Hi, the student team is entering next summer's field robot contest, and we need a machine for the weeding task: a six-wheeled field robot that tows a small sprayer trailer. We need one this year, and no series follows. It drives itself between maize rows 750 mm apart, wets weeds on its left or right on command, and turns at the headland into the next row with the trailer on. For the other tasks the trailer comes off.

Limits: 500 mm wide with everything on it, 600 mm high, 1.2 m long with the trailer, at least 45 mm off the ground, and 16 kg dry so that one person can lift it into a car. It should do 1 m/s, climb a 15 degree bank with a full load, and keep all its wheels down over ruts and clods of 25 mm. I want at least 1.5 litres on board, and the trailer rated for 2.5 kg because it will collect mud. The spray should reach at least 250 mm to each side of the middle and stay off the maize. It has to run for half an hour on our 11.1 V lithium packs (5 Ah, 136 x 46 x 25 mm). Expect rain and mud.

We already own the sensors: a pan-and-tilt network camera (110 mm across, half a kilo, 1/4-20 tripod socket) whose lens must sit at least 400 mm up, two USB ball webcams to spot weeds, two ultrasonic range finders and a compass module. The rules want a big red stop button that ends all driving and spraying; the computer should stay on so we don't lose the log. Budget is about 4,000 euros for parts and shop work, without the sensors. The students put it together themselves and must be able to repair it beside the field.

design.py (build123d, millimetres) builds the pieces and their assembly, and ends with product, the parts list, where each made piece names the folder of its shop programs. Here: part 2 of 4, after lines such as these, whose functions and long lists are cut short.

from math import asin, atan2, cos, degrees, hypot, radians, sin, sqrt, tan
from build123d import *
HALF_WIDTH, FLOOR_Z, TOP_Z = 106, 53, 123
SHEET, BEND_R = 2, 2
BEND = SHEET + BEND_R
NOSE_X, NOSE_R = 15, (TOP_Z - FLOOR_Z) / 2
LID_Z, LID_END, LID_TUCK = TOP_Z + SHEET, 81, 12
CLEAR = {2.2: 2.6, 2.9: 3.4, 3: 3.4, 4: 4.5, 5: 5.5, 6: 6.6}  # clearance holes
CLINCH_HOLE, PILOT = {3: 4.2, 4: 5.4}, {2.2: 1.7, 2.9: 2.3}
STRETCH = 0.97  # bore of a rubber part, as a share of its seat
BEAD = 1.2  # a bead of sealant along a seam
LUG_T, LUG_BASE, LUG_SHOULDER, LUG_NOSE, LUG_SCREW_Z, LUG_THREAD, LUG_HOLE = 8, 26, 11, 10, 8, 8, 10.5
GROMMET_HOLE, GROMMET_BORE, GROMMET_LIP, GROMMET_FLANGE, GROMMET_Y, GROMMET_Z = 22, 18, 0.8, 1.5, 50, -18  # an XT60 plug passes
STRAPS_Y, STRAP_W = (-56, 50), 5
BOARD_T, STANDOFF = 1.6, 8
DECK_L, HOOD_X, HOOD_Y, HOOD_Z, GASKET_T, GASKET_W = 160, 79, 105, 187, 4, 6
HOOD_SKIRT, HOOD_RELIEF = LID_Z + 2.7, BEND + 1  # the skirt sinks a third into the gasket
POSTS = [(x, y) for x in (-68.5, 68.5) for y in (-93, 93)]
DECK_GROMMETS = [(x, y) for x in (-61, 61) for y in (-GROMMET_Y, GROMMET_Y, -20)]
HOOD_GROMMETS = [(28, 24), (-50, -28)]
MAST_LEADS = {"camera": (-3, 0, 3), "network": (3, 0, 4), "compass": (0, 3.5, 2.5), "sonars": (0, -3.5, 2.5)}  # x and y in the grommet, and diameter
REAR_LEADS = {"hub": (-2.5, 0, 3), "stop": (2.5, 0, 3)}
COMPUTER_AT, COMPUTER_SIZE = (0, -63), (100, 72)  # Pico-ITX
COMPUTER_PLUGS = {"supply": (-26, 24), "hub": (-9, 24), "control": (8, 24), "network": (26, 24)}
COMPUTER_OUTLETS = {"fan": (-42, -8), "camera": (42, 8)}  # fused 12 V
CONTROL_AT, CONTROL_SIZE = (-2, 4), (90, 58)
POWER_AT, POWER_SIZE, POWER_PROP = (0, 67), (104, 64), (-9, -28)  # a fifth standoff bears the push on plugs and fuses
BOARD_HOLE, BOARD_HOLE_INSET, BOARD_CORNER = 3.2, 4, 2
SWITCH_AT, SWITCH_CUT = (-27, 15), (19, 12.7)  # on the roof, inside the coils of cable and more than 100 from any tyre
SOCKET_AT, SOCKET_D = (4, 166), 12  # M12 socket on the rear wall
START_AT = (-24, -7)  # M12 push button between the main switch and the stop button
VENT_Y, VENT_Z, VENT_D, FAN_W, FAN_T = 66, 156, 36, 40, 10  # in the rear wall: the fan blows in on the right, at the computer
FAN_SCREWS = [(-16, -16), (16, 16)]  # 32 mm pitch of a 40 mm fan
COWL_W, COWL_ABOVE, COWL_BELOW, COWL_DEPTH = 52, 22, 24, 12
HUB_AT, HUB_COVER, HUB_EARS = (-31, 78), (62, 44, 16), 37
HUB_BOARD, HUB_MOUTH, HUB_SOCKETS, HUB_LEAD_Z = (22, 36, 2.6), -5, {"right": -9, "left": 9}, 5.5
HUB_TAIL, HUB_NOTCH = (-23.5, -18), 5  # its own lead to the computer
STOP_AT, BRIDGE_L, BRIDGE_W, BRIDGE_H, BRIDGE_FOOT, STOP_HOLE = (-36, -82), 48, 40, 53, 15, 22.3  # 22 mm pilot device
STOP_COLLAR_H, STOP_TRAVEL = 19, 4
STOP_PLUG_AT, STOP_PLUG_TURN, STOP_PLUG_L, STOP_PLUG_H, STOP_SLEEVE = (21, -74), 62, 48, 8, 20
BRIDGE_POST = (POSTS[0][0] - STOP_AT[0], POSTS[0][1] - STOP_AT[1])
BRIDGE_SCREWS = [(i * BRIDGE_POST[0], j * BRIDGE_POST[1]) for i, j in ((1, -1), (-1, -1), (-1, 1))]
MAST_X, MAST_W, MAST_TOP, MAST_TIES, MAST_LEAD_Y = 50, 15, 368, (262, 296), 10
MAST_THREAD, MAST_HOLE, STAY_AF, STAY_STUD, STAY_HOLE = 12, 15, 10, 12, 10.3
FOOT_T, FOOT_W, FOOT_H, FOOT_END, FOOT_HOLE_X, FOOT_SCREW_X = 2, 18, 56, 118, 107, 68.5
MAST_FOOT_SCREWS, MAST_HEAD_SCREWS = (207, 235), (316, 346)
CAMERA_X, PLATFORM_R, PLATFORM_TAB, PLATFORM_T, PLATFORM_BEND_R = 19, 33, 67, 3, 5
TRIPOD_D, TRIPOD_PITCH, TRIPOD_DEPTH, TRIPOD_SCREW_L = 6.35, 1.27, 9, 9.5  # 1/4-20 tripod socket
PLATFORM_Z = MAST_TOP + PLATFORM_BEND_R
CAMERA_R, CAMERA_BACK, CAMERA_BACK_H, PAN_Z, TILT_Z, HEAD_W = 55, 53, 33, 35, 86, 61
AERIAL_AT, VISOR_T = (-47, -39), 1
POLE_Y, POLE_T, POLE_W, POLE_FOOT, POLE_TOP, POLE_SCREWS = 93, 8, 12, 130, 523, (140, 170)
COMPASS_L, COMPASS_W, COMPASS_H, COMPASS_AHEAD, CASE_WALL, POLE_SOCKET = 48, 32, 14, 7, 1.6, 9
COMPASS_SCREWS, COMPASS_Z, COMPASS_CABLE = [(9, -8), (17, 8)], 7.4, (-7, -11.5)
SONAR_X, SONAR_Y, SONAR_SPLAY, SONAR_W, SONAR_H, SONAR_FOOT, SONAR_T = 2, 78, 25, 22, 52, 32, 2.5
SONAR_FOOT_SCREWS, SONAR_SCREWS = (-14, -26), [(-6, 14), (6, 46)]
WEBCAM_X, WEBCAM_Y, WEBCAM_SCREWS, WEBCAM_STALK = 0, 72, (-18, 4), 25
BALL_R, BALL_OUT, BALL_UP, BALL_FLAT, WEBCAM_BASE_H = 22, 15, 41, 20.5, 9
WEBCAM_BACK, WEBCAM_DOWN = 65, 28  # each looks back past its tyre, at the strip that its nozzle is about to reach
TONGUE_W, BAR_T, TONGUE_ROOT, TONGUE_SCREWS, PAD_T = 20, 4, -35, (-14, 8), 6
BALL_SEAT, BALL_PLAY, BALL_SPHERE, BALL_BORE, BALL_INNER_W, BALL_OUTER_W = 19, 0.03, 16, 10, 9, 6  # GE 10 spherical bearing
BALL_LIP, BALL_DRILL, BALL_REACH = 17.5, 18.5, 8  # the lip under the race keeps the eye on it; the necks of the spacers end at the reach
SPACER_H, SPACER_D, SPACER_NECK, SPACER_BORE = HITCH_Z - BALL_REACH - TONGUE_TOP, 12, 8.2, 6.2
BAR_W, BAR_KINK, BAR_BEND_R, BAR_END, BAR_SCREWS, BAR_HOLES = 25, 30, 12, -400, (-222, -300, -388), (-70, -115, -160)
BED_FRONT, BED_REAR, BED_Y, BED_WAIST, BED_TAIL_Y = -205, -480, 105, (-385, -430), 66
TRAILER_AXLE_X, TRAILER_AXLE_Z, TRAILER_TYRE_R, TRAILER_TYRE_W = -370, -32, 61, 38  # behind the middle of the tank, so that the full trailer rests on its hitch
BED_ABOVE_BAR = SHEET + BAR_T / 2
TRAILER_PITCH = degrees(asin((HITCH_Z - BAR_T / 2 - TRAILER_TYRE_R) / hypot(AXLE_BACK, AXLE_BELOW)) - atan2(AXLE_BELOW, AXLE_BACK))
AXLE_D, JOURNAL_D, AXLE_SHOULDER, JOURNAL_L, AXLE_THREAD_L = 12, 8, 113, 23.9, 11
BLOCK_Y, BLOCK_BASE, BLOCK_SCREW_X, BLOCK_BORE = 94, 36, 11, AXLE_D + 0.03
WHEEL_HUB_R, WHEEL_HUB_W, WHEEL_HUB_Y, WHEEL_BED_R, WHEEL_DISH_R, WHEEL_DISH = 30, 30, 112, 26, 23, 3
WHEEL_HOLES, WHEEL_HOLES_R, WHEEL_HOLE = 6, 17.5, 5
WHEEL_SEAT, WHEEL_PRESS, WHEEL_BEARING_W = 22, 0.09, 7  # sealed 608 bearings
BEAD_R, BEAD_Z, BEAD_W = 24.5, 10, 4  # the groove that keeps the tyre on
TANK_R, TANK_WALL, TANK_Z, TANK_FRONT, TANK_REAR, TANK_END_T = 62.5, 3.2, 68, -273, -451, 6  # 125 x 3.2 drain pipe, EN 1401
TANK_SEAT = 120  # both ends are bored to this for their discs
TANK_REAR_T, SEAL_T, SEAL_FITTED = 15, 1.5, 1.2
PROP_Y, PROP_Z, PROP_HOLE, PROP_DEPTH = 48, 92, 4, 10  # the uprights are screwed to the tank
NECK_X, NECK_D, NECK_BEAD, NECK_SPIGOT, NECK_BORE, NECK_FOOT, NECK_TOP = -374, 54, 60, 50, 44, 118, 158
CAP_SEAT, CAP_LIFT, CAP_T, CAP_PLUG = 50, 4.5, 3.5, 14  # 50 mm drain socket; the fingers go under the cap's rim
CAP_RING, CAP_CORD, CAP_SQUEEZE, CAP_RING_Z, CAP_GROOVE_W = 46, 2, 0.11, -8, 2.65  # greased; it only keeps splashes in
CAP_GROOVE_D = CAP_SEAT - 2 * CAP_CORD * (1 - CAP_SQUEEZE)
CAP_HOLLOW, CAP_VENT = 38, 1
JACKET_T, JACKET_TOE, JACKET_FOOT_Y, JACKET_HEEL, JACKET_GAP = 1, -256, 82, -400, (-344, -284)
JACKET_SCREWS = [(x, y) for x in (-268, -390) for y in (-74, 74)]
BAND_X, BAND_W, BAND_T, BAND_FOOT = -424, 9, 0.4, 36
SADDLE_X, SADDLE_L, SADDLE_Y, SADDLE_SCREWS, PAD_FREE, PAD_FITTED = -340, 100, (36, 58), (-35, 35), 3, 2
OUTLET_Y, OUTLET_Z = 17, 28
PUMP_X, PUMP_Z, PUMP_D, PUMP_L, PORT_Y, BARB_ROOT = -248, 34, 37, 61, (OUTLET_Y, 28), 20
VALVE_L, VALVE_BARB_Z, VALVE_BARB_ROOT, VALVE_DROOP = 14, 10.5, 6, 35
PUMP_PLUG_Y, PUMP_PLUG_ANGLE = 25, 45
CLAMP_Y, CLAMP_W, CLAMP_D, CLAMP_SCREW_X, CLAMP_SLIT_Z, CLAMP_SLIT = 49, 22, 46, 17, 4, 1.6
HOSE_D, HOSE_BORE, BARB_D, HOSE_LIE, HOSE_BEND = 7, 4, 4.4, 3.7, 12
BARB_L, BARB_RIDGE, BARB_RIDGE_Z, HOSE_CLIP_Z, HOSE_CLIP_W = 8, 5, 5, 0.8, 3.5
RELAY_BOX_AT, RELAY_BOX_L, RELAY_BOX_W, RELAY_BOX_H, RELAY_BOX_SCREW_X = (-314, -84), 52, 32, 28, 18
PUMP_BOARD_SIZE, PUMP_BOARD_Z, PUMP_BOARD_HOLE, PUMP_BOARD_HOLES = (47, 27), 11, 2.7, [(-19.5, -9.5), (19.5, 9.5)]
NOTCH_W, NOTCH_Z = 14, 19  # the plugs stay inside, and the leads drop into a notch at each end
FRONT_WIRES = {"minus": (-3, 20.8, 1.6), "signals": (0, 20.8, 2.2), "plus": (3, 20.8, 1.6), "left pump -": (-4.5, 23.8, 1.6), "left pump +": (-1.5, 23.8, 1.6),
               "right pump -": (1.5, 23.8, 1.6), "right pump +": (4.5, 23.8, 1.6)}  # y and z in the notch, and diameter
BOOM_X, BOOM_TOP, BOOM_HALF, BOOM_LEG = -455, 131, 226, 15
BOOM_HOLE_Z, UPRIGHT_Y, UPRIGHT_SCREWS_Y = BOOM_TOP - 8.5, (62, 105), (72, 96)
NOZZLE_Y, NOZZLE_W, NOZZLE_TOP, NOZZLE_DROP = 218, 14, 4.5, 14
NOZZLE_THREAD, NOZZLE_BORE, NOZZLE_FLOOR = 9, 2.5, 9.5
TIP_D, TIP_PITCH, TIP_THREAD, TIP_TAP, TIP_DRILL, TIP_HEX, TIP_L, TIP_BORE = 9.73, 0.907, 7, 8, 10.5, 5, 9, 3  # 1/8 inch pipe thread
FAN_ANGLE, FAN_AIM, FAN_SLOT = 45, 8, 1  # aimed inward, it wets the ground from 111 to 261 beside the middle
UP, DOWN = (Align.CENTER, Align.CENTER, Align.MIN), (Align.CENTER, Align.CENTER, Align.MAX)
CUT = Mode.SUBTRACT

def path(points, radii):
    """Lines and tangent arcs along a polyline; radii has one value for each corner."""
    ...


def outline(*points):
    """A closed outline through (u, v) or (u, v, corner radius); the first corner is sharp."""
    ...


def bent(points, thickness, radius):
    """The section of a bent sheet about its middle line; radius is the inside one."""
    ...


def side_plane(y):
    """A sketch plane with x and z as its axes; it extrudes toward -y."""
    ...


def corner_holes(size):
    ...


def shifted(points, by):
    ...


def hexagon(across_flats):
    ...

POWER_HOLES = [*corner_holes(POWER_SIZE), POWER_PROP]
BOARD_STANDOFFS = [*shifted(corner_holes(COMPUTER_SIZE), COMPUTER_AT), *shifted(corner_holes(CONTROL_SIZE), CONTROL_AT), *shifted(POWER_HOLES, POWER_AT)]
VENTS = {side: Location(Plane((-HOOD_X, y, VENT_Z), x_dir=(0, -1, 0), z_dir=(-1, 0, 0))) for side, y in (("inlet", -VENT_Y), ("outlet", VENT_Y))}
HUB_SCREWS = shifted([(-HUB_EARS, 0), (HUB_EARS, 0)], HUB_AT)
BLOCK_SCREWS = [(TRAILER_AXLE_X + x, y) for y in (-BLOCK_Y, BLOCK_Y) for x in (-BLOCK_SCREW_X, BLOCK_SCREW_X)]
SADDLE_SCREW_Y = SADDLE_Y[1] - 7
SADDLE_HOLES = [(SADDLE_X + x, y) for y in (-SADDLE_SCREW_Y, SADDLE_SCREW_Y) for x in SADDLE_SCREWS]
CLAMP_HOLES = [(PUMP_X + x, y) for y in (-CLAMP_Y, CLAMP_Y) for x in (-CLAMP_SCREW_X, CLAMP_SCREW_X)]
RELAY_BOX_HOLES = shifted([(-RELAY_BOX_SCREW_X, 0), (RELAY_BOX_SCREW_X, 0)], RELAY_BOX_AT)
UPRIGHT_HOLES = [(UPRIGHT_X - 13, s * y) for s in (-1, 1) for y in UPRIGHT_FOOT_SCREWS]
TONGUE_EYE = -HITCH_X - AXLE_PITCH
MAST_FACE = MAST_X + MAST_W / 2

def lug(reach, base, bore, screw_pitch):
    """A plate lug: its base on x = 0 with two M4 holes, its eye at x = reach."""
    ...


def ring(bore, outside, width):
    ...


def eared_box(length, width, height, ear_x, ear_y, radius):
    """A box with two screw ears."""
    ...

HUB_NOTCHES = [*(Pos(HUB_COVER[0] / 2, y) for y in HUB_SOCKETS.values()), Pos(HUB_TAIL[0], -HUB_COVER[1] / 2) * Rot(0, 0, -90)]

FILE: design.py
def make_hub_cover():
    """Keeps the rain off the hub and its plugs, and comes off from outside."""
    length, width, height = HUB_COVER
    with BuildPart() as cover:
        add(eared_box(*HUB_COVER, HUB_EARS, 0, 6))
        with BuildSketch():
            RectangleRounded(length - 2 * CASE_WALL, width - 2 * CASE_WALL, 6 - CASE_WALL)
        extrude(amount=height - 3, mode=CUT)
        with Locations(HUB_NOTCHES):
            Box(2 * CASE_WALL, HUB_NOTCH, HUB_LEAD_Z + HUB_NOTCH / 2, align=(Align.MAX, Align.CENTER, Align.MIN), mode=CUT)
    return cover.part


def make_hub_seal():
    """Sealant round the foot of the hub's cover, and in its notches round the leads."""
    length, width, _ = HUB_COVER
    with BuildPart() as seal:
        for grow, mode in ((BEAD, Mode.ADD), (0, CUT)):
            with BuildSketch():
                RectangleRounded(length + 2 * grow, width + 2 * grow, 6 + grow)
                SlotCenterToCenter(2 * HUB_EARS, 9 + 2 * grow)
            extrude(amount=BEAD, mode=mode)
        with Locations([notch * Pos(-CASE_WALL, 0) for notch in HUB_NOTCHES]):
            Box(CASE_WALL + BEAD, HUB_NOTCH, HUB_LEAD_Z + HUB_NOTCH / 2, align=(Align.MIN, Align.CENTER, Align.MIN))
            with Locations((0, 0, HUB_LEAD_Z)):
                Cylinder(1.55, 2 * HUB_NOTCH, rotation=(0, 90, 0), mode=CUT)
    return seal.part


def bare_board(size, holes, hole_d):
    with BuildPart() as board:
        with BuildSketch():
            RectangleRounded(*size, BOARD_CORNER)
            with Locations(holes):
                Circle(hole_d / 2, mode=CUT)
        extrude(amount=BOARD_T)
    return board.part


def make_control_board():
    return bare_board(CONTROL_SIZE, corner_holes(CONTROL_SIZE), BOARD_HOLE)


def make_power_board():
    return bare_board(POWER_SIZE, POWER_HOLES, BOARD_HOLE)


def make_pump_board():
    return bare_board(PUMP_BOARD_SIZE, PUMP_BOARD_HOLES, PUMP_BOARD_HOLE)


def make_computer():
    with BuildPart() as computer:
        add(bare_board(COMPUTER_SIZE, corner_holes(COMPUTER_SIZE), BOARD_HOLE))
        with Locations((0, -8, BOARD_T)):  # heat sink
            Box(64, 46, 5, align=UP)
            with GridLocations(0, 5.5, 1, 9):
                Box(64, 2, 17, align=UP)
        with Locations((0, -8, BOARD_T + 17)):  # 40 mm fan
            Box(40, 40, 10, align=UP)
            Cylinder(19, 10, align=UP, mode=CUT)
            Cylinder(10, 9, align=UP)
        with Locations(Plane.XY.offset(BOARD_T)), Locations(list(COMPUTER_PLUGS.values())):  # supply, USB and network sockets
            Box(14, 9, 10, align=UP)
        with Locations(Plane.XY.offset(BOARD_T)), Locations(list(COMPUTER_OUTLETS.values())):
            Box(6, 8, 10, align=UP)
    return computer.part


def make_deck():
    with BuildPart() as deck:
        with BuildSketch():
            RectangleRounded(DECK_L, 2 * HALF_WIDTH, 2)
            for d, places in ((CLEAR[4], POSTS), (GROMMET_HOLE, DECK_GROMMETS), (CLINCH_HOLE[3], BOARD_STANDOFFS), (STAY_HOLE, [(MAST_X, 0)])):
                with Locations(places):
                    Circle(d / 2, mode=CUT)
        extrude(amount=SHEET)
    return deck.part


def make_gasket():
    with BuildPart() as gasket:
        with BuildSketch():
            RectangleRounded(DECK_L, 2 * HALF_WIDTH, 2)
            RectangleRounded(DECK_L - 2 * GASKET_W, 2 * (HALF_WIDTH - GASKET_W), 1, mode=CUT)
        extrude(amount=GASKET_T)
    return gasket.part


def make_post():
    height = HOOD_Z - SHEET - LID_Z
    with BuildPart() as post:
        extrude(hexagon(7), height)
        Cylinder(2, 8, align=DOWN)
        with Locations((0, 0, height)):
            Hole(2, 10)
    return post.part


def make_hood():
    """The electronics box: a top with four walls folded down, in the robot's frame."""
    x, y, top, shoulder = HOOD_X - SHEET / 2, HOOD_Y - SHEET / 2, HOOD_Z - SHEET / 2, HOOD_Z - HOOD_RELIEF
    with BuildPart() as hood:
        extrude(Plane.YZ * bent([(-y, HOOD_SKIRT), (-y, top), (y, top), (y, HOOD_SKIRT)], SHEET, BEND_R), HOOD_X - HOOD_RELIEF, both=True)
        extrude(side_plane(0) * bent([(-x, HOOD_SKIRT), (-x, top), (x, top), (x, HOOD_SKIRT)], SHEET, BEND_R), HOOD_Y - HOOD_RELIEF, both=True)
        with Locations((0, -y, HOOD_SKIRT), (0, y, HOOD_SKIRT)):  # the walls close the corners
            Box(2 * HOOD_X, SHEET, shoulder - HOOD_SKIRT, align=UP)
        with Locations((-x, 0, HOOD_SKIRT), (x, 0, HOOD_SKIRT)):
            Box(SHEET, 2 * (HOOD_Y - SHEET - 0.4), shoulder - HOOD_SKIRT, align=UP)
        with BuildSketch(Plane.XY.offset(HOOD_Z)):
            for d, places in ((CLEAR[4], [*POSTS, (FOOT_SCREW_X, 0)]), (CLEAR[6], [(MAST_X, 0)]), (GROMMET_HOLE, HOOD_GROMMETS), (CLEAR[3], shifted(BRIDGE_SCREWS, STOP_AT)),
                              (CLINCH_HOLE[3], HUB_SCREWS)):
                with Locations(places):
                    Circle(d / 2)
            with Locations(START_AT):  # start button and main switch
                Circle(SOCKET_D / 2 + 0.15)
            with Locations(SWITCH_AT):
                Rectangle(SWITCH_CUT[0] + 0.25, SWITCH_CUT[1] + 0.25)
        extrude(amount=-SHEET, mode=CUT)
        with BuildSketch(Plane.YZ.offset(HOOD_X)):
            with Locations([(POLE_Y, z) for z in POLE_SCREWS]):
                Circle(CLINCH_HOLE[3] / 2)
        extrude(amount=-SHEET, mode=CUT)
        with BuildSketch(Plane.YZ.offset(-HOOD_X)):  # trailer socket
            with Locations(SOCKET_AT):
                Circle(SOCKET_D / 2 + 0.15)
        extrude(amount=SHEET, mode=CUT)
        with Locations(list(VENTS.values())):
            Cylinder(VENT_D / 2, SHEET, align=DOWN, mode=CUT)
            with Locations(FAN_SCREWS):
                Cylinder(CLEAR[3] / 2, SHEET, align=DOWN, mode=CUT)
    return hood.part


def make_cowl():
    """Covers a vent against rain and spray; z is outward, and its barred mouth looks down."""
    low = (Align.CENTER, Align.MIN, Align.MIN)
    with BuildPart() as cowl:
        with Locations((0, -COWL_BELOW)):
            Box(COWL_W, COWL_ABOVE + COWL_BELOW, COWL_DEPTH, align=low)
            fillet(cowl.edges().filter_by(Axis.Z).group_by(Axis.Y)[-1], 3)
            Box(COWL_W - 2 * CASE_WALL, COWL_ABOVE + COWL_BELOW - CASE_WALL, COWL_DEPTH - CASE_WALL, align=low, mode=CUT)
            with GridLocations(8, 0, 5, 1):
                Box(1.2, 4, COWL_DEPTH, align=low)
        with Locations(FAN_SCREWS):
            Cylinder(3.5, COWL_DEPTH, align=UP)
            Cylinder(CLEAR[3] / 2, COWL_DEPTH, align=UP, mode=CUT)
    return cowl.part


def make_fan():
    with BuildPart() as fan:
        with BuildSketch():
            RectangleRounded(FAN_W, FAN_W, 3)
            Circle(FAN_W / 2 - 1, mode=CUT)
            with Locations([(s * x, y) for x, y in FAN_SCREWS for s in (-1, 1)]):
                Circle(CLEAR[3] / 2, mode=CUT)
            Circle(10)
        extrude(amount=-FAN_T)
        with Locations((0, 0, -FAN_T)), PolarLocations(14.5, 4):  # struts
            Box(10, 2, 1.5, align=UP)
        with Locations((0, 0, -4.5)), PolarLocations(13.5, 7):  # blades
            Box(9, 8, 0.8, rotation=(40, 0, 0))
    return fan.part


def make_start_button():
    with BuildPart() as button:
        Cylinder(7.5, 2, align=UP)
        Cylinder(4.5, 3.5, align=UP)
        Cylinder(SOCKET_D / 2, 12, align=DOWN)
        Cylinder(4.5, 18, align=DOWN)
    return button.part


def make_corner_seal():
    """About the outer edge of a corner of the hood: it fills the bend relief and backs the slit."""
    with BuildPart() as seal:
        with Locations((0, 0, HOOD_Z)):
            Box(HOOD_RELIEF, HOOD_RELIEF, HOOD_RELIEF, align=Align.MAX)
        fillet([edge for edge in seal.edges().group_by(Axis.Z)[-1] if max(edge.center().X, edge.center().Y) > -0.1], BEND)
        with BuildSketch(Plane.XY.offset(LID_Z + GASKET_T)):
            add(outline((-SHEET, -SHEET), (-SHEET - 6, -SHEET), (-SHEET, -SHEET - 6)))
        extrude(amount=HOOD_Z - HOOD_RELIEF - LID_Z - GASKET_T)
    return seal.part


def lead_seal(leads):
    """Sealant that fills a grommet round its leads and laps over it onto the hood, to which it sticks."""
    bore, lip, flange = GROMMET_BORE / 2, GROMMET_HOLE / 2 + GROMMET_LIP, GROMMET_FLANGE
    with BuildPart() as seal:
        revolve(Plane.XZ * outline((0, -SHEET - flange), (bore, -SHEET - flange), (bore, flange), (lip, flange), (lip, 0), (lip + 3, 0), (lip + 0.5, flange + 1, 2), (0, flange + 1)), Axis.Z)
        for x, y, d in leads.values():
            with Locations((x, y)):
                Cylinder(d / 2 + 0.05, GROMMET_HOLE, mode=CUT)
    return seal.part


def make_mast_lead_seal():
    return lead_seal(MAST_LEADS)


def make_rear_lead_seal():
    return lead_seal(REAR_LEADS)


def make_main_switch():
    with BuildPart() as switch:
        Box(21, 15, 2, align=UP)
        Box(*SWITCH_CUT, 11, align=DOWN)
        extrude(side_plane(0) * outline((-8.3, 2), (8.3, 2), (8.3, 5), (0, 3.1), (-8.3, 3.1)), 5, both=True)
        extrude(side_plane(0) * outline((-10, -SHEET), (10, -SHEET), (9.4, -7), (-9.4, -7)), 2.5, both=True)  # sprung catches
        with Locations((-3.5, 0, -11), (3.5, 0, -11)):
            Box(0.8, 4.8, 6, align=DOWN)
    return switch.part


def make_trailer_socket():
    with BuildPart() as socket:
        extrude(hexagon(15), 3)
        Cylinder(SOCKET_D / 2, 9, align=DOWN)
        Cylinder(7, 16, align=UP)
        Cylinder(4.5, 24, align=UP)
    return socket.part


def make_stop_bridge():
    x, top, foot = BRIDGE_L / 2 - SHEET / 2, BRIDGE_H - SHEET / 2, BRIDGE_L / 2 + BRIDGE_FOOT
    with BuildPart() as bridge:
        extrude(side_plane(0) * bent([(-foot, SHEET / 2), (-x, SHEET / 2), (-x, top), (x, top), (x, SHEET / 2), (foot, SHEET / 2)], SHEET, BEND_R), BRIDGE_W / 2, both=True)
        Cylinder(STOP_HOLE / 2, BRIDGE_H, align=UP, mode=CUT)
        with Locations(BRIDGE_SCREWS):
            Cylinder(CLEAR[3] / 2, SHEET, align=UP, mode=CUT)
        with Locations(BRIDGE_POST):
            Cylinder(CLEAR[4] / 2, SHEET, align=UP, mode=CUT)
    return bridge.part


def make_stop_collar():
    with BuildPart() as collar:
        Cylinder(14, STOP_COLLAR_H, align=UP)
        chamfer(collar.edges().sort_by(Axis.Z)[-1], 1)
        Cylinder(11, 12, align=DOWN)
        Cylinder(6.1, STOP_COLLAR_H, align=UP, mode=CUT)
    return collar.part


def make_stop_mushroom():
    skirt = STOP_COLLAR_H + STOP_TRAVEL
    with BuildPart() as mushroom:
        revolve(Plane.XZ * outline((0, 5), (6, 5), (6, skirt), (14, skirt), (14, 31), (20, 34, 1), (20, 40, 3), (15.5, 40.8), (15, 40.2), (14.5, 41), (8, 42, 30), (0, 42)), Axis.Z)
    return mushroom.part


def make_stop_contact():
    with BuildPart() as contact:
        Cylinder(15, 8, align=DOWN)
        with Locations((0, 0, -8)):
            Box(32, 28, 20, align=DOWN)
        Cylinder(11, 11, align=DOWN, mode=CUT)
    return contact.part


# ---------------------------------------------------------------- mast and pole

def make_mast():
    """From the top of the hood."""
    with BuildPart() as mast:
        Box(MAST_W, MAST_W, MAST_TOP - HOOD_Z, align=UP)
        Cylinder(3, MAST_THREAD, align=UP, mode=CUT)  # M6
        Cylinder(2.5, MAST_HOLE, align=UP, mode=CUT)
        with BuildSketch(Plane.YZ):
            with Locations([(0, z - HOOD_Z) for z in MAST_FOOT_SCREWS + MAST_HEAD_SCREWS]):
                Circle(2)
        extrude(amount=MAST_W, both=True, mode=CUT)
    return mast.part


def make_mast_stay():
    """Carries the mast down to the deck: its stud draws the mast onto the hood, and the head of a screw in its foot stands in a hole of the deck."""
    height = HOOD_Z - SHEET - LID_Z
    with BuildPart() as stay:
        extrude(hexagon(STAY_AF), height)
        Cylinder(3, height + STAY_STUD, align=UP)
        Cylinder(3, STAY_STUD + 2, align=UP, mode=CUT)
    return stay.part


def make_mast_foot():
    """From the foot of the mast's front face."""
    with BuildPart() as foot:
        extrude(side_plane(0) * bent([(FOOT_T / 2, FOOT_H), (FOOT_T / 2, FOOT_T / 2), (FOOT_END - MAST_FACE, FOOT_T / 2)], FOOT_T, BEND_R), FOOT_W / 2, both=True)
        fillet(foot.edges().filter_by(Axis.Z).group_by(Axis.X)[-1], 2)
        for x, screw in ((FOOT_SCREW_X, 4), (FOOT_HOLE_X, 5)):
            with Locations((x - MAST_FACE, 0)):
                Cylinder(CLEAR[screw] / 2, FOOT_T, align=UP, mode=CUT)
        with BuildSketch(Plane.YZ):
            with Locations([(0, z - HOOD_Z) for z in MAST_FOOT_SCREWS]):
                Circle(CLEAR[4] / 2)
        extrude(amount=FOOT_T, mode=CUT)
    return foot.part


def make_platform():
    """A disc under the camera, with a tab folded down the mast's front."""
    t = PLATFORM_T
    face = MAST_FACE - CAMERA_X + t / 2
    with BuildPart() as platform:
        extrude(side_plane(0) * bent([(0, t / 2), (face, t / 2), (face, -PLATFORM_TAB)], t, PLATFORM_BEND_R), FOOT_W / 2, both=True)
        Cylinder(PLATFORM_R, t, align=UP)
        Cylinder(CLEAR[6] / 2, t, align=UP, mode=CUT)
        with BuildSketch(Plane.YZ.offset(face)):
            with Locations([(0, z - PLATFORM_Z) for z in MAST_HEAD_SCREWS]):
                Circle(CLEAR[4] / 2)
        extrude(amount=t, both=True, mode=CUT)
    return platform.part


def make_camera_base():
    with BuildPart() as base:
        revolve(Plane.XZ * outline((0, 0), (CAMERA_R - 1, 0, 1), (CAMERA_R, 19, 4), (46, 26, 20), (38, PAN_Z - 0.3), (0, PAN_Z - 0.3)), Axis.Z)
        revolve(Plane.XZ * outline((CAMERA_R - 1, 13), (CAMERA_R + 1, 13), (CAMERA_R + 1, 13.8), (CAMERA_R - 1, 13.8)), Axis.Z, mode=CUT)  # seam of the shell
        revolve(Plane.XZ.rotated((0, 0, -30)) * outline((52, 20.4), (54, 23), (48, 28), (46.4, 24.9)), Axis.Z, 60, mode=CUT)  # window of the remote control
        with BuildSketch():  # connector housing
            add(outline((-12, -47), (-12, 47), (-CAMERA_BACK, 47, 4), (-CAMERA_BACK, -47, 4)))
        extrude(amount=CAMERA_BACK_H)
        with Locations((0, 0, PAN_Z)):
            Cylinder(10.05, 12, align=DOWN, mode=CUT)  # pan bearing
        Cylinder(TRIPOD_D / 2, TRIPOD_DEPTH, align=UP, mode=CUT)
        with Locations(AERIAL_AT):
            Cylinder(3, 7, align=UP, mode=CUT)
    return base.part


def make_camera_yoke():
    """From the top of the base."""
    axis, cheek = TILT_Z - PAN_Z, HEAD_W / 2 + 0.5
    with BuildPart() as yoke:
        Cylinder(37, 6, align=UP)
        chamfer(yoke.edges().sort_by(Axis.Z)[-1], 2)
        Cylinder(10, 11, align=DOWN)
        for y in (cheek + 12, -cheek):
            extrude(side_plane(y) * outline((-6, 3), (19, 3, 4), (19, axis + 24, 5), (-23, axis + 24, 6), (-30, axis - 8, 40), (-17, 10, 14)), 12, dir=(0, -1, 0))
        fillet([e for f in yoke.faces().filter_by(Axis.Y) if abs(f.center().Y) > cheek + 11 for e in f.edges()], 2.5)
        with Locations((24, 0, 9)):  # tilt motor's bulge
            Cylinder(8.5, 38, rotation=(90, 0, 0))
        with Locations((0, 0, axis)):
            Cylinder(5.05, 2 * cheek + 14, rotation=(90, 0, 0), mode=CUT)  # tilt bearings
    return yoke.part


def make_camera_head():
    """About the tilt axis."""
    with BuildPart() as head:
        extrude(side_plane(0) * outline((30, 34), (-4, 38, 90), (-34, 35, 3), (-38, 2, 50), (-24, -30, 22), (18, -30, 20), (31, 8, 60)), HEAD_W / 2, both=True)
        fillet(head.faces().filter_by(Axis.Y).edges(), 2)
        with Locations((0, 0, 30.5)), GridLocations(0, HEAD_W, 1, 2):  # seams of the top cover
            Box(90, 1.6, 1, mode=CUT)
        Cylinder(5, HEAD_W + 13, rotation=(90, 0, 0))
        with Locations(Plane.YZ.offset(24)), Locations((0, 10)):  # lens well and lens
            Cylinder(19, 12, align=UP, mode=CUT)
            Cylinder(14, 3, align=UP)
    return head.part


def make_aerial():
    with BuildPart() as aerial:
        revolve(Plane.XZ * outline((0, 6), (3, 6), (3, 0), (4, 0), (3.5, -20), (5, -34), (5, -72, 2), (0, -72)), Axis.Z)
    return aerial.part


def make_visor():
    """Keeps the rain off the camera's sockets."""
    with BuildPart() as visor:
        with BuildSketch():
            add(outline((-18, -50), (-18, 50), (-66, 50, 2), (-66, -50, 2)))
            Circle(41, mode=CUT)
        extrude(amount=VISOR_T)
    return visor.part


def make_pole():
    """Keeps the compass away from the motors. A push of more than 12 N at its top may break it, and spares the hood; two screws change it."""
    with BuildPart() as pole:
        Box(POLE_T, POLE_W, POLE_TOP - POLE_FOOT, align=UP)
        with BuildSketch(Plane.YZ):
            with Locations([(0, z - POLE_FOOT) for z in POLE_SCREWS]):
                Circle(CLEAR[3] / 2)
        extrude(amount=POLE_T, both=True, mode=CUT)
    return pole.part


def inline_plug(length, width, height):
    """A mated pair of cable plugs, lying on z = 0 along x."""
    with BuildPart() as plug:
        Box(length, width, height, align=UP)
        fillet(plug.edges().filter_by(Axis.X), 1.2)
        with Locations((0, 0, height)):
            Box(0.6, width, 1, mode=CUT)
    return plug.part


def make_stop_plug():
    """The lead of the stop button leaves it through a long sleeve."""
    with BuildPart() as plug:
        add(inline_plug(STOP_PLUG_L, 10, STOP_PLUG_H))
        with Locations((0, 0, STOP_PLUG_H)), GridLocations(STOP_PLUG_L / 2, 0, 2, 1):  # finger grips
            Box(STOP_PLUG_L / 4, 5, 1.2, mode=CUT)
        with Locations(Plane.YZ.offset(-STOP_PLUG_L / 2)), Locations((0, STOP_PLUG_H / 2)):
            Cone(2.6, STOP_PLUG_H / 2 - 0.2, STOP_SLEEVE, align=DOWN)
    return plug.part


def make_compass_case():
    with BuildPart() as case:
        with BuildSketch():
            RectangleRounded(COMPASS_L, COMPASS_W, 3)
        extrude(amount=COMPASS_H - CASE_WALL)
        with BuildSketch(Plane.XY.offset(CASE_WALL)):
            RectangleRounded(COMPASS_L - 2 * CASE_WALL, COMPASS_W - 2 * CASE_WALL, 1.4)
        extrude(amount=COMPASS_H, mode=CUT)
        with Locations((-COMPASS_AHEAD, 0)):  # socket for the pole
            Box(POLE_T + 4, POLE_W + 4, POLE_SOCKET + 1.2, align=UP)
            Box(POLE_T + 0.3, POLE_W + 0.3, POLE_SOCKET, align=UP, mode=CUT)
        with Locations(COMPASS_SCREWS):
            Cylinder(2.6, COMPASS_Z, align=UP)
        with Locations(Plane.XY.offset(COMPASS_Z)), Locations(COMPASS_SCREWS):
            Hole(PILOT[2.2] / 2, 6.2)
        with Locations(COMPASS_CABLE):
            Cylinder(2, CASE_WALL, align=UP, mode=CUT)
    return case.part


def case_lid(length, width):
    """A flat lid with a lip that drops into its case."""
    with BuildPart() as lid:
        with BuildSketch():
            RectangleRounded(length, width, 3)
        extrude(amount=CASE_WALL)
        chamfer(lid.faces().sort_by(Axis.Z)[-1].edges(), 0.5)
        with BuildSketch():
            RectangleRounded(length - 2 * CASE_WALL - 0.3, width - 2 * CASE_WALL - 0.3, 1.4)
            RectangleRounded(length - 4 * CASE_WALL, width - 4 * CASE_WALL, 1, mode=CUT)
        extrude(amount=-1.6)
    return lid.part


def make_compass_lid():
    return case_lid(COMPASS_L, COMPASS_W)


def make_compass():
    with BuildPart() as compass:
        with BuildSketch():
            with Locations((13, 0)):
                Rectangle(15, 23)
            with Locations(COMPASS_SCREWS):
                Circle(1.2, mode=CUT)
        extrude(amount=1)
        with Locations((13, 0, 1)):
            Box(6, 6, 1.2, align=UP)
    return compass.part


# ---------------------------------------------------------------- sonars, webcams

def make_sonar_bracket():
    with BuildPart() as bracket:
        extrude(side_plane(0) * bent([(-SONAR_FOOT, SONAR_T / 2), (-SONAR_T / 2, SONAR_T / 2), (-SONAR_T / 2, SONAR_H)], SONAR_T, SONAR_T), SONAR_W / 2, both=True)
        with Locations([(x, 0) for x in SONAR_FOOT_SCREWS]):
            Cylinder(CLEAR[3] / 2, SONAR_T, align=UP, mode=CUT)
        with BuildSketch(Plane.YZ):
            with Locations(SONAR_SCREWS):
                Circle(CLEAR[3] / 2)
        extrude(amount=-SONAR_T, mode=CUT)
    return bracket.part


def make_sonar():
    """z is the way it listens; its tapped feet stand on z = 0."""
    with BuildPart() as sonar:
        with Locations(SONAR_SCREWS):
            Cylinder(2.5, 4, align=UP)
        with Locations((0, 30, 4)):
            Box(20, 43, BOARD_T, align=UP)
            with GridLocations(0, 24, 1, 2):
                Cylinder(8, 13, align=UP)
                with Locations((0, 0, 13)):
                    Hole(6.5, 1)
        with Locations(SONAR_SCREWS):
            Cylinder(1.5, 5.2, align=UP, mode=CUT)
    return sonar.part


def make_webcam_foot():
    with BuildPart() as foot:
        with BuildSketch():
            add(outline((-37, -10), (-32, -10), (-32, -18, 3), (10, -18, 30), (37, -13, 6), (37, 13, 6), (10, 18, 30), (-32, 18, 3), (-32, 10), (-37, 10)))
        extrude(amount=WEBCAM_BASE_H)
        with Locations([(x, 0) for x in WEBCAM_SCREWS]):
            Cylinder(1.5, 6, align=UP, mode=CUT)
        with Locations((WEBCAM_STALK, 0, WEBCAM_BASE_H)):
            Hole(4, 6)
    return foot.part


def make_webcam_stalk():
    """It leans toward +y, and turns stiffly in its foot."""
    with BuildPart() as stalk:
        with BuildSketch():
            Circle(10)
        with BuildSketch(Plane.XY.offset(BALL_UP - BALL_FLAT)):
            with Locations((0, BALL_OUT)):
                Circle(8)
        loft()
        with Locations((0, 0, -5.5), (0, BALL_OUT, BALL_UP - BALL_FLAT)):  # friction swivels
            Cylinder(4.04, 5.5, align=UP)
    return stalk.part


def make_webcam():
    """The ball, about its centre; it looks toward +y and down, and turns stiffly on its stalk."""
    with BuildPart() as webcam:
        Sphere(BALL_R, rotation=(0, 90, 0))
        with Locations(Rot(-90 - WEBCAM_DOWN, 0, 0)):
            with Locations((0, 0, -3)):  # seam of the two shells
                Torus(BALL_R, 0.6, mode=CUT)
            with Locations((0, 0, BALL_R - 3)):  # focus ring and lens
                Cylinder(9, 4.5, align=UP)
                with Locations((0, 0, 4.5)):
                    Hole(5.5, 2)
        with Locations((0, 0, -BALL_FLAT)):
            Cylinder(BALL_R, BALL_R, align=DOWN, mode=CUT)
            Cylinder(4, 6, align=UP, mode=CUT)
    return webcam.part


# ---------------------------------------------------------------- hitch and trailer

def make_tongue():
    with BuildPart() as tongue:
        with BuildSketch():
            add(outline((TONGUE_ROOT, -TONGUE_W / 2), (TONGUE_EYE + TONGUE_W / 2, -TONGUE_W / 2, TONGUE_W / 2), (TONGUE_EYE + TONGUE_W / 2, TONGUE_W / 2, TONGUE_W / 2), (TONGUE_ROOT, TONGUE_W / 2)))
            with Locations([(x, 0) for x in TONGUE_SCREWS]):
                Circle(CLEAR[5] / 2, mode=CUT)
            with Locations((TONGUE_EYE, 0)):
                Circle(CLEAR[6] / 2, mode=CUT)
        extrude(amount=BAR_T)
    return tongue.part


def make_tongue_pad():
    with BuildPart() as pad:
        with BuildSketch():
            with Locations((TONGUE_ROOT + 1, 0)):
                RectangleRounded(NOSE_X - TONGUE_ROOT + 1, TONGUE_W - 2, 2, align=(Align.MIN, Align.CENTER))
            with Locations([(x, 0) for x in TONGUE_SCREWS]):
                Circle(CLEAR[5] / 2, mode=CUT)
        extrude(amount=PAD_T)
    return pad.part


def make_hitch_spacer():
    with BuildPart() as spacer:
        revolve(Plane.XZ * outline((SPACER_BORE / 2, 0), (SPACER_D / 2, 0), (SPACER_D / 2, 2), (SPACER_NECK / 2, SPACER_H - 2), (SPACER_NECK / 2, SPACER_H), (SPACER_BORE / 2, SPACER_H)), Axis.Z)
    return spacer.part


def make_hitch_ball():
    with BuildPart() as ball:
        Sphere(BALL_SPHERE / 2)
        Box(BALL_SEAT, BALL_SEAT, BALL_INNER_W, mode=Mode.INTERSECT)
        Cylinder(BALL_BORE / 2, BALL_INNER_W, mode=CUT)
    return ball.part


def make_ball_spacer():
    """About the ball's centre: it carries the sphere on to a thin neck, so that the race tilts 37 degrees."""
    bore, spigot, face, neck = 3.05, BALL_BORE / 2 - 0.01, BALL_INNER_W / 2, SPACER_NECK / 2
    with BuildPart() as spacer:
        revolve(Plane.XZ * outline((bore, 0.2), (spigot, 0.2), (spigot, face), (6.5, face), (neck, 6.8), (neck, BALL_REACH), (bore, BALL_REACH)), Axis.Z)
    return spacer.part


def make_hitch_race():
    with BuildPart() as race:
        Cylinder(BALL_SEAT / 2, BALL_OUTER_W)
        Sphere(BALL_SPHERE / 2 + 0.04, mode=CUT)
    return race.part


BAR_TO_BED = Pos(-BAR_KINK, 0, 0) * Rot(0, -TRAILER_PITCH, 0) * Pos(BAR_KINK, 0, BED_ABOVE_BAR)


def make_drawbar():
    """About the middle of its eye, which is cranked so that it lies level."""
    tail = (BAR_TO_BED * Pos(BAR_END, 0, -BED_ABOVE_BAR)).position
    seat, ledge = (BALL_SEAT + BALL_PLAY) / 2, (BAR_T - BALL_OUTER_W) / 2
    with BuildPart() as bar:
        extrude(side_plane(0) * bent([(0, 0), (-BAR_KINK, 0), (tail.X, tail.Z)], BAR_T, BAR_BEND_R), BAR_W / 2, both=True)
        Cylinder(BAR_W / 2, BAR_T)
        revolve(Plane.XZ * outline((0, -BAR_T), (BALL_LIP / 2, -BAR_T), (BALL_LIP / 2, ledge - 0.3 * (BALL_DRILL - BALL_LIP)), (BALL_DRILL / 2, ledge), (seat, ledge), (seat, BAR_T), (0, BAR_T)),
                Axis.Z, mode=CUT)  # the race is set on the ledge in retaining compound
        for screw, places in ((5, BAR_SCREWS), (4, BAR_HOLES)):
            with Locations([BAR_TO_BED * Pos(x, 0, -BED_ABOVE_BAR) for x in places]):
                Cylinder(CLEAR[screw] / 2, 2 * BAR_T, mode=CUT)
    return bar.part

def make_trailer_bed():
    with BuildPart() as bed:
        with BuildSketch():
            half = [(BED_FRONT, BED_Y, 2), (BED_WAIST[0], BED_Y, 10), (BED_WAIST[1], BED_TAIL_Y, 10), (BED_REAR, BED_TAIL_Y, 4)]
            add(outline((BED_FRONT, 0), *half, *((x, -y, r) for x, y, r in reversed(half))))
            for screw, places in ((5, [(x, 0) for x in BAR_SCREWS]), (4, BLOCK_SCREWS + JACKET_SCREWS + UPRIGHT_HOLES), (2.9, SADDLE_HOLES + CLAMP_HOLES + RELAY_BOX_HOLES)):
                with Locations(places):
                    Circle(CLEAR[screw] / 2, mode=CUT)
        extrude(amount=-SHEET)
    return bed.part


BLOCK_REACH = -TRAILER_AXLE_Z - SHEET


def make_axle_block():
    with BuildPart() as block:
        add(lug(BLOCK_REACH, BLOCK_BASE, BLOCK_BORE, BLOCK_SCREW_X))
        with Locations(Plane.YZ.offset(BLOCK_REACH)):  # set screw
            Cylinder(2, LUG_NOSE, align=UP, mode=CUT)
    return block.part


def make_trailer_axle():
    r = JOURNAL_D / 2 - 0.005  # the inner rings slide on
    journal, end = AXLE_SHOULDER + JOURNAL_L, AXLE_SHOULDER + JOURNAL_L + AXLE_THREAD_L
    half = [(0, end), (2.3, end), (3, end - 0.7), (3, journal), (r - 0.3, journal), (r, journal - 0.3), (r, AXLE_SHOULDER), (AXLE_D / 2 - 0.3, AXLE_SHOULDER), (AXLE_D / 2, AXLE_SHOULDER - 0.3)]
    with BuildPart() as axle:
        revolve(Plane.XZ * outline(*half, *((r, -z) for r, z in reversed(half))), Axis.Z)
    return axle.part


WHEEL_SEATS = (AXLE_SHOULDER - WHEEL_HUB_Y, AXLE_SHOULDER + JOURNAL_L + 0.1 - WHEEL_BEARING_W - WHEEL_HUB_Y)


def make_trailer_hub():
    """z from its inner face."""
    seat, dish = (WHEEL_SEAT - WHEEL_PRESS) / 2, WHEEL_HUB_W - WHEEL_DISH
    with BuildPart() as hub:
        revolve(Plane.XZ * outline(
            (seat + 0.4, 0), (WHEEL_BED_R - 1, 0), (WHEEL_BED_R, 1), (WHEEL_BED_R, BEAD_Z), (BEAD_R, BEAD_Z), (BEAD_R, BEAD_Z + BEAD_W), (WHEEL_BED_R, BEAD_Z + BEAD_W),
            (WHEEL_BED_R, dish), (WHEEL_HUB_R, dish), (WHEEL_HUB_R, WHEEL_HUB_W - 0.5), (WHEEL_HUB_R - 0.5, WHEEL_HUB_W),
            (WHEEL_DISH_R + 2, WHEEL_HUB_W), (WHEEL_DISH_R, dish), (seat + 0.4, dish), (seat, dish - 0.4), (seat, WHEEL_SEATS[1]), (seat - 1.5, WHEEL_SEATS[1]),
            (seat - 1.5, WHEEL_SEATS[0] + WHEEL_BEARING_W), (seat, WHEEL_SEATS[0] + WHEEL_BEARING_W), (seat, 0.4)), Axis.Z)
        with PolarLocations(WHEEL_HOLES_R, WHEEL_HOLES):
            Cylinder(WHEEL_HOLE / 2, WHEEL_HUB_W, align=UP, mode=CUT)
    return hub.part


def make_trailer_spacer():
    return ring(JOURNAL_D + 0.2, 11.6, WHEEL_SEATS[1] - WHEEL_SEATS[0] - WHEEL_BEARING_W)


def make_trailer_tyre():
    dish, middle, half = WHEEL_HUB_W - WHEEL_DISH, WHEEL_HUB_W / 2, TRAILER_TYRE_W / 2
    bore = STRETCH * WHEEL_BED_R
    bead = [(bore, BEAD_Z + BEAD_W), (STRETCH * BEAD_R, BEAD_Z + BEAD_W), (STRETCH * BEAD_R, BEAD_Z), (bore, BEAD_Z)]
    with BuildPart() as tyre:
        revolve(Plane.XZ * outline((bore, 0), (WHEEL_HUB_R, 0), (42, middle - half, 20), (TRAILER_TYRE_R, middle - half, 16), (TRAILER_TYRE_R, middle + half, 16), (42, middle + half, 20),
                                   (WHEEL_HUB_R + 0.2, WHEEL_HUB_W), (WHEEL_HUB_R + 0.2, dish), (bore, dish), *bead), Axis.Z)
    return tyre.part


# ---------------------------------------------------------------- sprayer

TANK_BORE = TANK_R - TANK_WALL
TANK_END_R, NECK_HOLE = TANK_SEAT / 2 - 0.15, NECK_SPIGOT + 0.2  # with room for gap-filling cement
PROPS = [(y, PROP_Z - TANK_Z) for y in (-PROP_Y, PROP_Y)]
OUTLETS = [(y, OUTLET_Z - TANK_Z) for y in (-OUTLET_Y, OUTLET_Y)]


def make_tank_shell():
    """About its axis z, from the rear end; y is up. Each disc is cemented into a bored seat, against a shoulder."""
    length, seat = TANK_FRONT - TANK_REAR, TANK_SEAT / 2
    with BuildPart() as shell:
        revolve(Plane.XZ * outline(
            (seat + 0.5, 0), (TANK_R, 0), (TANK_R, length), (seat + 0.5, length), (seat, length - 1), (seat, length - TANK_END_T), (TANK_BORE, length - TANK_END_T),
            (TANK_BORE, TANK_REAR_T), (seat, TANK_REAR_T), (seat, 1)), Axis.Z)
        with Locations((0, 0, NECK_X - TANK_REAR)):
            Cylinder(NECK_HOLE / 2, TANK_R, rotation=(-90, 0, 0), align=UP, mode=CUT)
    return shell.part


def make_tank_front():
    with BuildPart() as end:
        Cylinder(TANK_END_R, TANK_END_T, align=UP)
    return end.part


def make_tank_rear():
    with BuildPart() as end:
        Cylinder(TANK_END_R, TANK_REAR_T, align=UP)
        with Locations(OUTLETS):  # M8 outlets
            Cylinder(4, TANK_REAR_T, align=UP, mode=CUT)
        with Locations(PROPS):  # blind
            Cylinder(PILOT[2.9] / 2, PROP_DEPTH, align=UP, mode=CUT)
    return end.part


NECK_SEAT = TANK_Z + TANK_R


def make_neck():
    """In the trailer's heights; its shoulder stands on the crown of the shell."""
    bead = NECK_BEAD / 2
    with BuildPart() as neck:
        revolve(Plane.XZ * outline(
            (NECK_BORE / 2, NECK_FOOT), (NECK_SPIGOT / 2 - 0.5, NECK_FOOT), (NECK_SPIGOT / 2, NECK_FOOT + 0.5), (NECK_SPIGOT / 2, NECK_SEAT), (NECK_D / 2, NECK_SEAT), (NECK_D / 2, NECK_TOP - 12),
            (bead, NECK_TOP - 9), (bead, NECK_TOP - 1), (bead - 1, NECK_TOP), (CAP_SEAT / 2 + 0.9, NECK_TOP), (CAP_SEAT / 2, NECK_TOP - 3.4), (CAP_SEAT / 2, NECK_TOP - CAP_PLUG), (NECK_BORE / 2, NECK_TOP - CAP_PLUG)), Axis.Z)
    return neck.part


def make_filler_cap():
    """From the top of the neck; the plug stands on the step in it."""
    plug, groove, rim, top = CAP_SEAT / 2 - 0.15, CAP_GROOVE_D / 2, NECK_BEAD / 2 - 0.5, CAP_LIFT + CAP_T
    with BuildPart() as cap:
        revolve(Plane.XZ * outline(
            (CAP_VENT / 2, top), (rim - 1, top), (rim, top - 1), (rim, CAP_LIFT), (plug, CAP_LIFT), (plug, CAP_RING_Z + CAP_GROOVE_W / 2), (groove, CAP_RING_Z + CAP_GROOVE_W / 2), (groove, CAP_RING_Z - CAP_GROOVE_W / 2),
            (plug, CAP_RING_Z - CAP_GROOVE_W / 2), (plug, 1 - CAP_PLUG), (plug - 1, -CAP_PLUG), (CAP_HOLLOW / 2, -CAP_PLUG), (CAP_HOLLOW / 2, CAP_LIFT), (CAP_VENT / 2, CAP_LIFT)), Axis.Z)
    return cap.part


def make_jacket():
    """Wraps the tank and pulls it down on its saddles."""
    t, y = JACKET_T, TANK_R + JACKET_T / 2
    top = TANK_Z + y
    with BuildPart() as jacket:
        with BuildSketch(Plane.YZ.offset(TANK_REAR)):
            with Locations((0, TANK_Z)):
                Circle(TANK_R + t)
                Circle(TANK_R, mode=CUT)
                Rectangle(2 * top, top, align=(Align.CENTER, Align.MAX), mode=CUT)
            add([bent([(s * y, TANK_Z), (s * y, t / 2), (s * JACKET_FOOT_Y, t / 2)], t, t) for s in (-1, 1)])
        extrude(amount=JACKET_TOE - TANK_REAR)
        with BuildSketch(side_plane(0)):
            add(outline((JACKET_TOE, 8), (JACKET_TOE, top + t), (TANK_FRONT + 1, top + t), (TANK_FRONT + 1, TANK_Z - 8)))
            add(outline((JACKET_GAP[0], 0), (JACKET_GAP[1], 0), (JACKET_GAP[1], 6, 1), (JACKET_GAP[0], 6, 1)))  # clears the switch box
            add(outline((TANK_REAR, 0), (JACKET_HEEL, 0), (JACKET_HEEL, 8), (JACKET_HEEL - 24, 32, 10), (TANK_REAR, 32)))  # lets the hoses out
        extrude(amount=JACKET_FOOT_Y, both=True, mode=CUT)
        with Locations((NECK_X, 0, TANK_Z)):
            Cylinder(NECK_BEAD / 2 + 0.75, top, align=UP, mode=CUT)
        with Locations(JACKET_SCREWS):
            Cylinder(CLEAR[4] / 2, t, align=UP, mode=CUT)
    return jacket.part


def make_jacket_band():
    """A strip of tape round the jacket."""
    r = TANK_R + JACKET_T
    with BuildPart() as band:
        for grow, mode in ((BAND_T, Mode.ADD), (0, CUT)):
            y, top = r + grow, TANK_Z + r + grow
            extrude(Plane.YZ * outline((-y, BAND_FOOT), (y, BAND_FOOT), (y, top, y), (-y, top, y)), BAND_W / 2, both=True, mode=mode)
    return band.part


def make_saddle():
    with BuildPart() as saddle:
        with BuildSketch(Plane.YZ):
            add(outline((SADDLE_Y[0], 0), (SADDLE_Y[1], 0), (SADDLE_Y[1], 38), (SADDLE_Y[0], 38)))
            with Locations((0, TANK_Z)):
                Circle(TANK_R + PAD_FITTED, mode=CUT)
        extrude(amount=SADDLE_L / 2, both=True)
        with Locations([(x, SADDLE_SCREW_Y) for x in SADDLE_SCREWS]):
            Cylinder(PILOT[2.9] / 2, 10, align=UP, mode=CUT)
    return saddle.part


def make_saddle_pad():
    """As cut: the jacket draws the tank a third into it."""
    with BuildPart() as pad:
        with BuildSketch(Plane.YZ):
            with Locations((0, TANK_Z)):
                Circle(TANK_R + PAD_FITTED)
                Circle(TANK_R + PAD_FITTED - PAD_FREE, mode=CUT)
            add(outline((SADDLE_Y[0] + 1, 0), (SADDLE_Y[1] - 3, 0), (SADDLE_Y[1] - 3, TANK_Z), (SADDLE_Y[0] + 1, TANK_Z)), mode=Mode.INTERSECT)
        extrude(amount=SADDLE_L / 2 - 2, both=True)
    return pad.part


OUTLET_X, OUTLET_THREAD, OUTLET_HEAD = TANK_REAR - SEAL_FITTED, TANK_REAR_T + 2, 5


def barb():
    """A hose tail along z: the clip sits behind its ridge."""
    with BuildPart(mode=Mode.PRIVATE) as tail:
        revolve(Plane.XZ * outline((0, 0), (BARB_D / 2, 0), (BARB_D / 2, BARB_RIDGE_Z), (BARB_RIDGE / 2, BARB_RIDGE_Z), (HOSE_BORE / 2, BARB_L), (0, BARB_L)), Axis.Z)
    return tail.part


def make_hose_clip():
    with BuildPart() as clip:
        Cylinder(HOSE_D / 2 + 0.5, HOSE_CLIP_W, align=UP)
        Box(HOSE_D / 2 + 2.5, 3, HOSE_CLIP_W, align=(Align.MAX, Align.CENTER, Align.MIN))  # ear
        Cylinder(HOSE_D / 2 - 0.15, HOSE_CLIP_W, align=UP, mode=CUT)
    return clip.part


def make_outlet():
    """M8 suction fitting: strainer inside the tank, barb outside."""
    with BuildPart() as outlet:
        extrude(hexagon(12), OUTLET_HEAD)
        with Locations((0, 0, OUTLET_HEAD)):
            add(barb())
        Cylinder(4, OUTLET_THREAD, align=DOWN)
        Cylinder(3.2, OUTLET_THREAD + 16, align=DOWN)
        with Locations((0, 0, -OUTLET_THREAD - 15)):
            Cylinder(1.4, OUTLET_THREAD + 15 + OUTLET_HEAD + BARB_L, align=UP, mode=CUT)
        with Locations((0, 0, -OUTLET_THREAD - 8)), PolarLocations(0, 2, angular_range=180):  # four windows; the 0.3 mm mesh over them is left out
            Box(8, 2.4, 12, mode=CUT)
    return outlet.part


def make_pump():
    """About its axis z, from the head's end; both barbs point along +x, with a socket on each side of them."""
    r = PUMP_D / 2
    with BuildPart() as pump:
        revolve(Plane.XZ * outline((0, 0.5), (r, 0.5, 1), (r, 33), (r - 0.8, 33), (r - 0.8, 35), (r, 35), (r, PUMP_L, 2), (11, PUMP_L), (10, PUMP_L - 2), (5, PUMP_L - 2), (5, PUMP_L, 1), (0, PUMP_L)), Axis.Z)
        with Locations(Plane.YZ), Locations([(0, z) for z in PORT_Y]):
            Cylinder(4, BARB_ROOT, align=UP)
            with Locations((0, 0, BARB_ROOT)):
                add(barb())
            Cylinder(1.4, BARB_ROOT + BARB_L, align=UP, mode=CUT)
        with Locations((0, 0, 8), (0, 0, 11.5)):  # seams of the valve plate
            Torus(r, 0.6, mode=CUT)
        with Locations([Pos(0, 0, PUMP_PLUG_Y) * Rot(0, 0, a) * Rot(0, 90, 0) * Pos(0, 0, r) for a in (-PUMP_PLUG_ANGLE, PUMP_PLUG_ANGLE)]):
            Hole(3, 5.5)
        with Locations((0, 0, PORT_Y[0] - 3)):  # pump chamber
            Cylinder(8, PORT_Y[1] - PORT_Y[0] + 6, align=UP, mode=CUT)
    return pump.part


def make_pump_band():
    """A worm-drive clip, with its screw on top."""
    r = PUMP_D / 2
    with BuildPart() as band:
        Cylinder(r + 0.7, 8)
        with Locations((0, -r - 2.5)):
            Box(11, 5, 7)
            Cylinder(2.3, 10, rotation=(0, 90, 0), align=UP)
            with Locations((10, 0)):
                Box(2.4, 1, 6, mode=CUT)
        Cylinder(r, 8, mode=CUT)
    return band.part


def make_pump_plug():
    with BuildPart() as plug:
        with BuildSketch():
            RectangleRounded(12, 13, 3)
        extrude(amount=9)
        fillet(plug.faces().sort_by(Axis.Z)[-1].edges(), 2.5)
        Cylinder(3, 5, align=DOWN)
    return plug.part


def make_pump_clamp():
    """A ring on a skirt; the front screw draws its slit shut."""
    with BuildPart() as clamp:
        with BuildSketch(side_plane(0)):
            with Locations((0, PUMP_Z)):
                Circle(CLAMP_D / 2)
            Rectangle(CLAMP_D, PUMP_Z, align=(Align.CENTER, Align.MIN))
            with Locations((0, PUMP_Z)):
                Circle(PUMP_D / 2, mode=CUT)
            add(outline((0, CLAMP_SLIT_Z), (CLAMP_D, CLAMP_SLIT_Z), (CLAMP_D, CLAMP_SLIT_Z + CLAMP_SLIT), (CLAMP_SLIT, CLAMP_SLIT_Z + CLAMP_SLIT), (CLAMP_SLIT, PUMP_Z), (0, PUMP_Z)), mode=CUT)
        extrude(amount=CLAMP_W / 2, both=True)
        with Locations((0, 0, PUMP_Z + CLAMP_D / 2)):  # seam across the top
            Box(1.2, CLAMP_W, 1.6, mode=CUT)
        with Locations((-CLAMP_SCREW_X, 0), (CLAMP_SCREW_X, 0)):
            Cylinder(PILOT[2.9] / 2, 16, align=UP, mode=CUT)
        with Locations((CLAMP_SCREW_X, 0)):
            Cylinder(CLEAR[2.9] / 2, CLAMP_SLIT_Z, align=UP, mode=CUT)
    return clamp.part


def hose(points):
    way = Wire(path(points, [HOSE_BEND] * (len(points) - 2)))
    with BuildPart() as part:
        with BuildSketch(Plane(way @ 0, z_dir=way % 0)):
            Circle(HOSE_D / 2)
            Circle(HOSE_BORE / 2, mode=CUT)
        sweep(path=way)
    return part.part


BARB_X = PUMP_X + BARB_ROOT
LOOP_X = BARB_X + BARB_L + HOSE_BEND


def make_suction_hose():
    root, back = OUTLET_X - OUTLET_HEAD, OUTLET_X - OUTLET_HEAD - BARB_L - HOSE_BEND
    return hose([(BARB_X, 0, PUMP_Z), (LOOP_X, 0, PUMP_Z), (LOOP_X, 0, HOSE_LIE), (back, 0, HOSE_LIE), (back, 0, OUTLET_Z), (root, 0, OUTLET_Z)])


def pressure_hose(side):
    y, z, x = PORT_Y[1], BOOM_HOLE_Z, BOOM_X + VALVE_BARB_Z
    tail = [(x, NOZZLE_Y - out * cos(radians(VALVE_DROOP)), z - out * sin(radians(VALVE_DROOP))) for out in (32, VALVE_BARB_ROOT)]
    points = [(BARB_X, y, PUMP_Z), (LOOP_X, y, PUMP_Z), (LOOP_X, y, HOSE_LIE), (-400, y, HOSE_LIE), (-426, 56, HOSE_LIE + 6), (-442, 76, 30), (-449, 86, 64), (-449, 88, 112), (-449, 112, z + 2),
              (-449, 140, z), (x, 165, z - 18), *tail]
    return hose([(x, side * y, z) for x, y, z in points])


def make_left_hose():
    return pressure_hose(1)


def make_right_hose():
    return pressure_hose(-1)


VALVE_SOCKET = NOZZLE_THREAD - SHEET + SEAL_FITTED


def make_check_valve():
    """An elbow: M6 socket along z, barb along +x."""
    with BuildPart() as valve:
        extrude(hexagon(10), 6)
        Cylinder(4.5, VALVE_L, align=UP)
        with Locations(Plane.YZ), Locations((0, VALVE_BARB_Z)):
            Cylinder(3, VALVE_BARB_ROOT, align=UP)
            with Locations((0, 0, VALVE_BARB_ROOT)):
                add(barb())
            Cylinder(1.25, VALVE_BARB_ROOT + BARB_L, align=UP, mode=CUT)
        Cylinder(3, VALVE_SOCKET, align=UP, mode=CUT)
        Cylinder(1.5, VALVE_L - 1.5, align=UP, mode=CUT)
    return valve.part


def make_nozzle():
    """Block toward -z, M6 stem toward +z; its fan tip is screwed in from -y."""
    with BuildPart() as nozzle:
        with Locations((0, NOZZLE_TOP, 0)):
            Box(NOZZLE_W, NOZZLE_TOP + NOZZLE_DROP, NOZZLE_W, align=(Align.CENTER, Align.MAX, Align.MAX))
        Cylinder(3, NOZZLE_THREAD, align=UP)
        chamfer(nozzle.edges().sort_by(Axis.Z)[-1], 0.7)
        with Locations((0, 0, -NOZZLE_FLOOR)):
            Cylinder(NOZZLE_BORE / 2, NOZZLE_FLOOR + NOZZLE_THREAD, align=UP, mode=CUT)
        with Locations((0, -NOZZLE_DROP, -NOZZLE_W / 2)):  # thread, its drill and the way up to the bore
            for d, depth in ((TIP_D, TIP_TAP), (8.8, TIP_DRILL), (TIP_BORE, NOZZLE_DROP + 0.5)):
                Cylinder(d / 2, depth, rotation=(-90, 0, 0), align=UP, mode=CUT)
    return nozzle.part


def make_fan_tip():
    """From the seat of its hexagon, thread toward +z; the fan opens along x."""
    flare = 0.8 + 2 * tan(radians(FAN_ANGLE / 2))
    with BuildPart() as tip:
        extrude(hexagon(12), -TIP_HEX)
        Cylinder(4.5, TIP_L, align=DOWN)
        Cylinder(TIP_D / 2, TIP_THREAD, align=UP)
        with Locations((0, 0, 1.5 - TIP_L)):
            Cylinder(TIP_BORE / 2, TIP_L + TIP_THREAD, align=UP, mode=CUT)
        extrude(side_plane(0) * outline((-0.8, 2 - TIP_L), (0.8, 2 - TIP_L), (flare, -TIP_L), (-flare, -TIP_L)), FAN_SLOT / 2, both=True, mode=CUT)
    return tip.part


def make_switch_box():
    """Holds the pump board, beside the tank."""
    with BuildPart() as box:
        with BuildSketch():
            RectangleRounded(RELAY_BOX_L, RELAY_BOX_W, 3)
        extrude(amount=RELAY_BOX_H - CASE_WALL)
        with BuildSketch(Plane.XY.offset(3)):
            RectangleRounded(RELAY_BOX_L - 2 * CASE_WALL, RELAY_BOX_W - 2 * CASE_WALL, 1.4)
        extrude(amount=RELAY_BOX_H, mode=CUT)
        Box(STRAP_W + 1, RELAY_BOX_W, 1.2, align=UP, mode=CUT)  # the tie passes under it
        with Locations((-RELAY_BOX_SCREW_X, 0), (RELAY_BOX_SCREW_X, 0)):
            Cylinder(3.5, PUMP_BOARD_Z - 2.5, align=UP)
            Cylinder(PILOT[2.9] / 2, PUMP_BOARD_Z, align=UP, mode=CUT)
        with Locations(PUMP_BOARD_HOLES):
            Cylinder(2.8, PUMP_BOARD_Z, align=UP)
        with Locations(Plane.XY.offset(PUMP_BOARD_Z)), Locations(PUMP_BOARD_HOLES):
            Hole(PILOT[2.2] / 2, 6.5)
        with Locations((0, 0, NOTCH_Z)), GridLocations(RELAY_BOX_L, 0, 2, 1):  # cable notches
            Box(2 * CASE_WALL + 1, NOTCH_W, RELAY_BOX_H, align=UP, mode=CUT)
        with Locations((-RELAY_BOX_L / 2, 8, 3)):  # drain at the low end
            Box(2 * CASE_WALL + 1, 4, 2, align=UP, mode=CUT)
    return box.part


def make_switch_box_lid():
    """It is bedded in sealant, and a tie holds it down."""
    return case_lid(RELAY_BOX_L, RELAY_BOX_W)


def notch_seal(end, wires):
    """Sealant that fills the notch in the front (1) or rear (-1) end of the switch box round its wires, and laps onto the wall."""
    face, top = Plane.YZ.offset(end * RELAY_BOX_L / 2), RELAY_BOX_H - CASE_WALL
    with BuildPart() as seal:
        for lap, depth in ((0, -CASE_WALL), (BEAD, BEAD)):
            y, z = NOTCH_W / 2 + lap, NOTCH_Z - lap
            extrude(face * outline((-y, top), (-y, z, lap), (y, z, lap), (y, top)), abs(depth), dir=(end * depth, 0, 0))
        with BuildSketch(face):
            for y, z, d in wires.values():
                with Locations((y, z)):
                    Circle(d / 2 + 0.05)
        extrude(amount=CASE_WALL, both=True, mode=CUT)
    return seal.part


def make_front_notch_seal():
    return notch_seal(1, FRONT_WIRES)
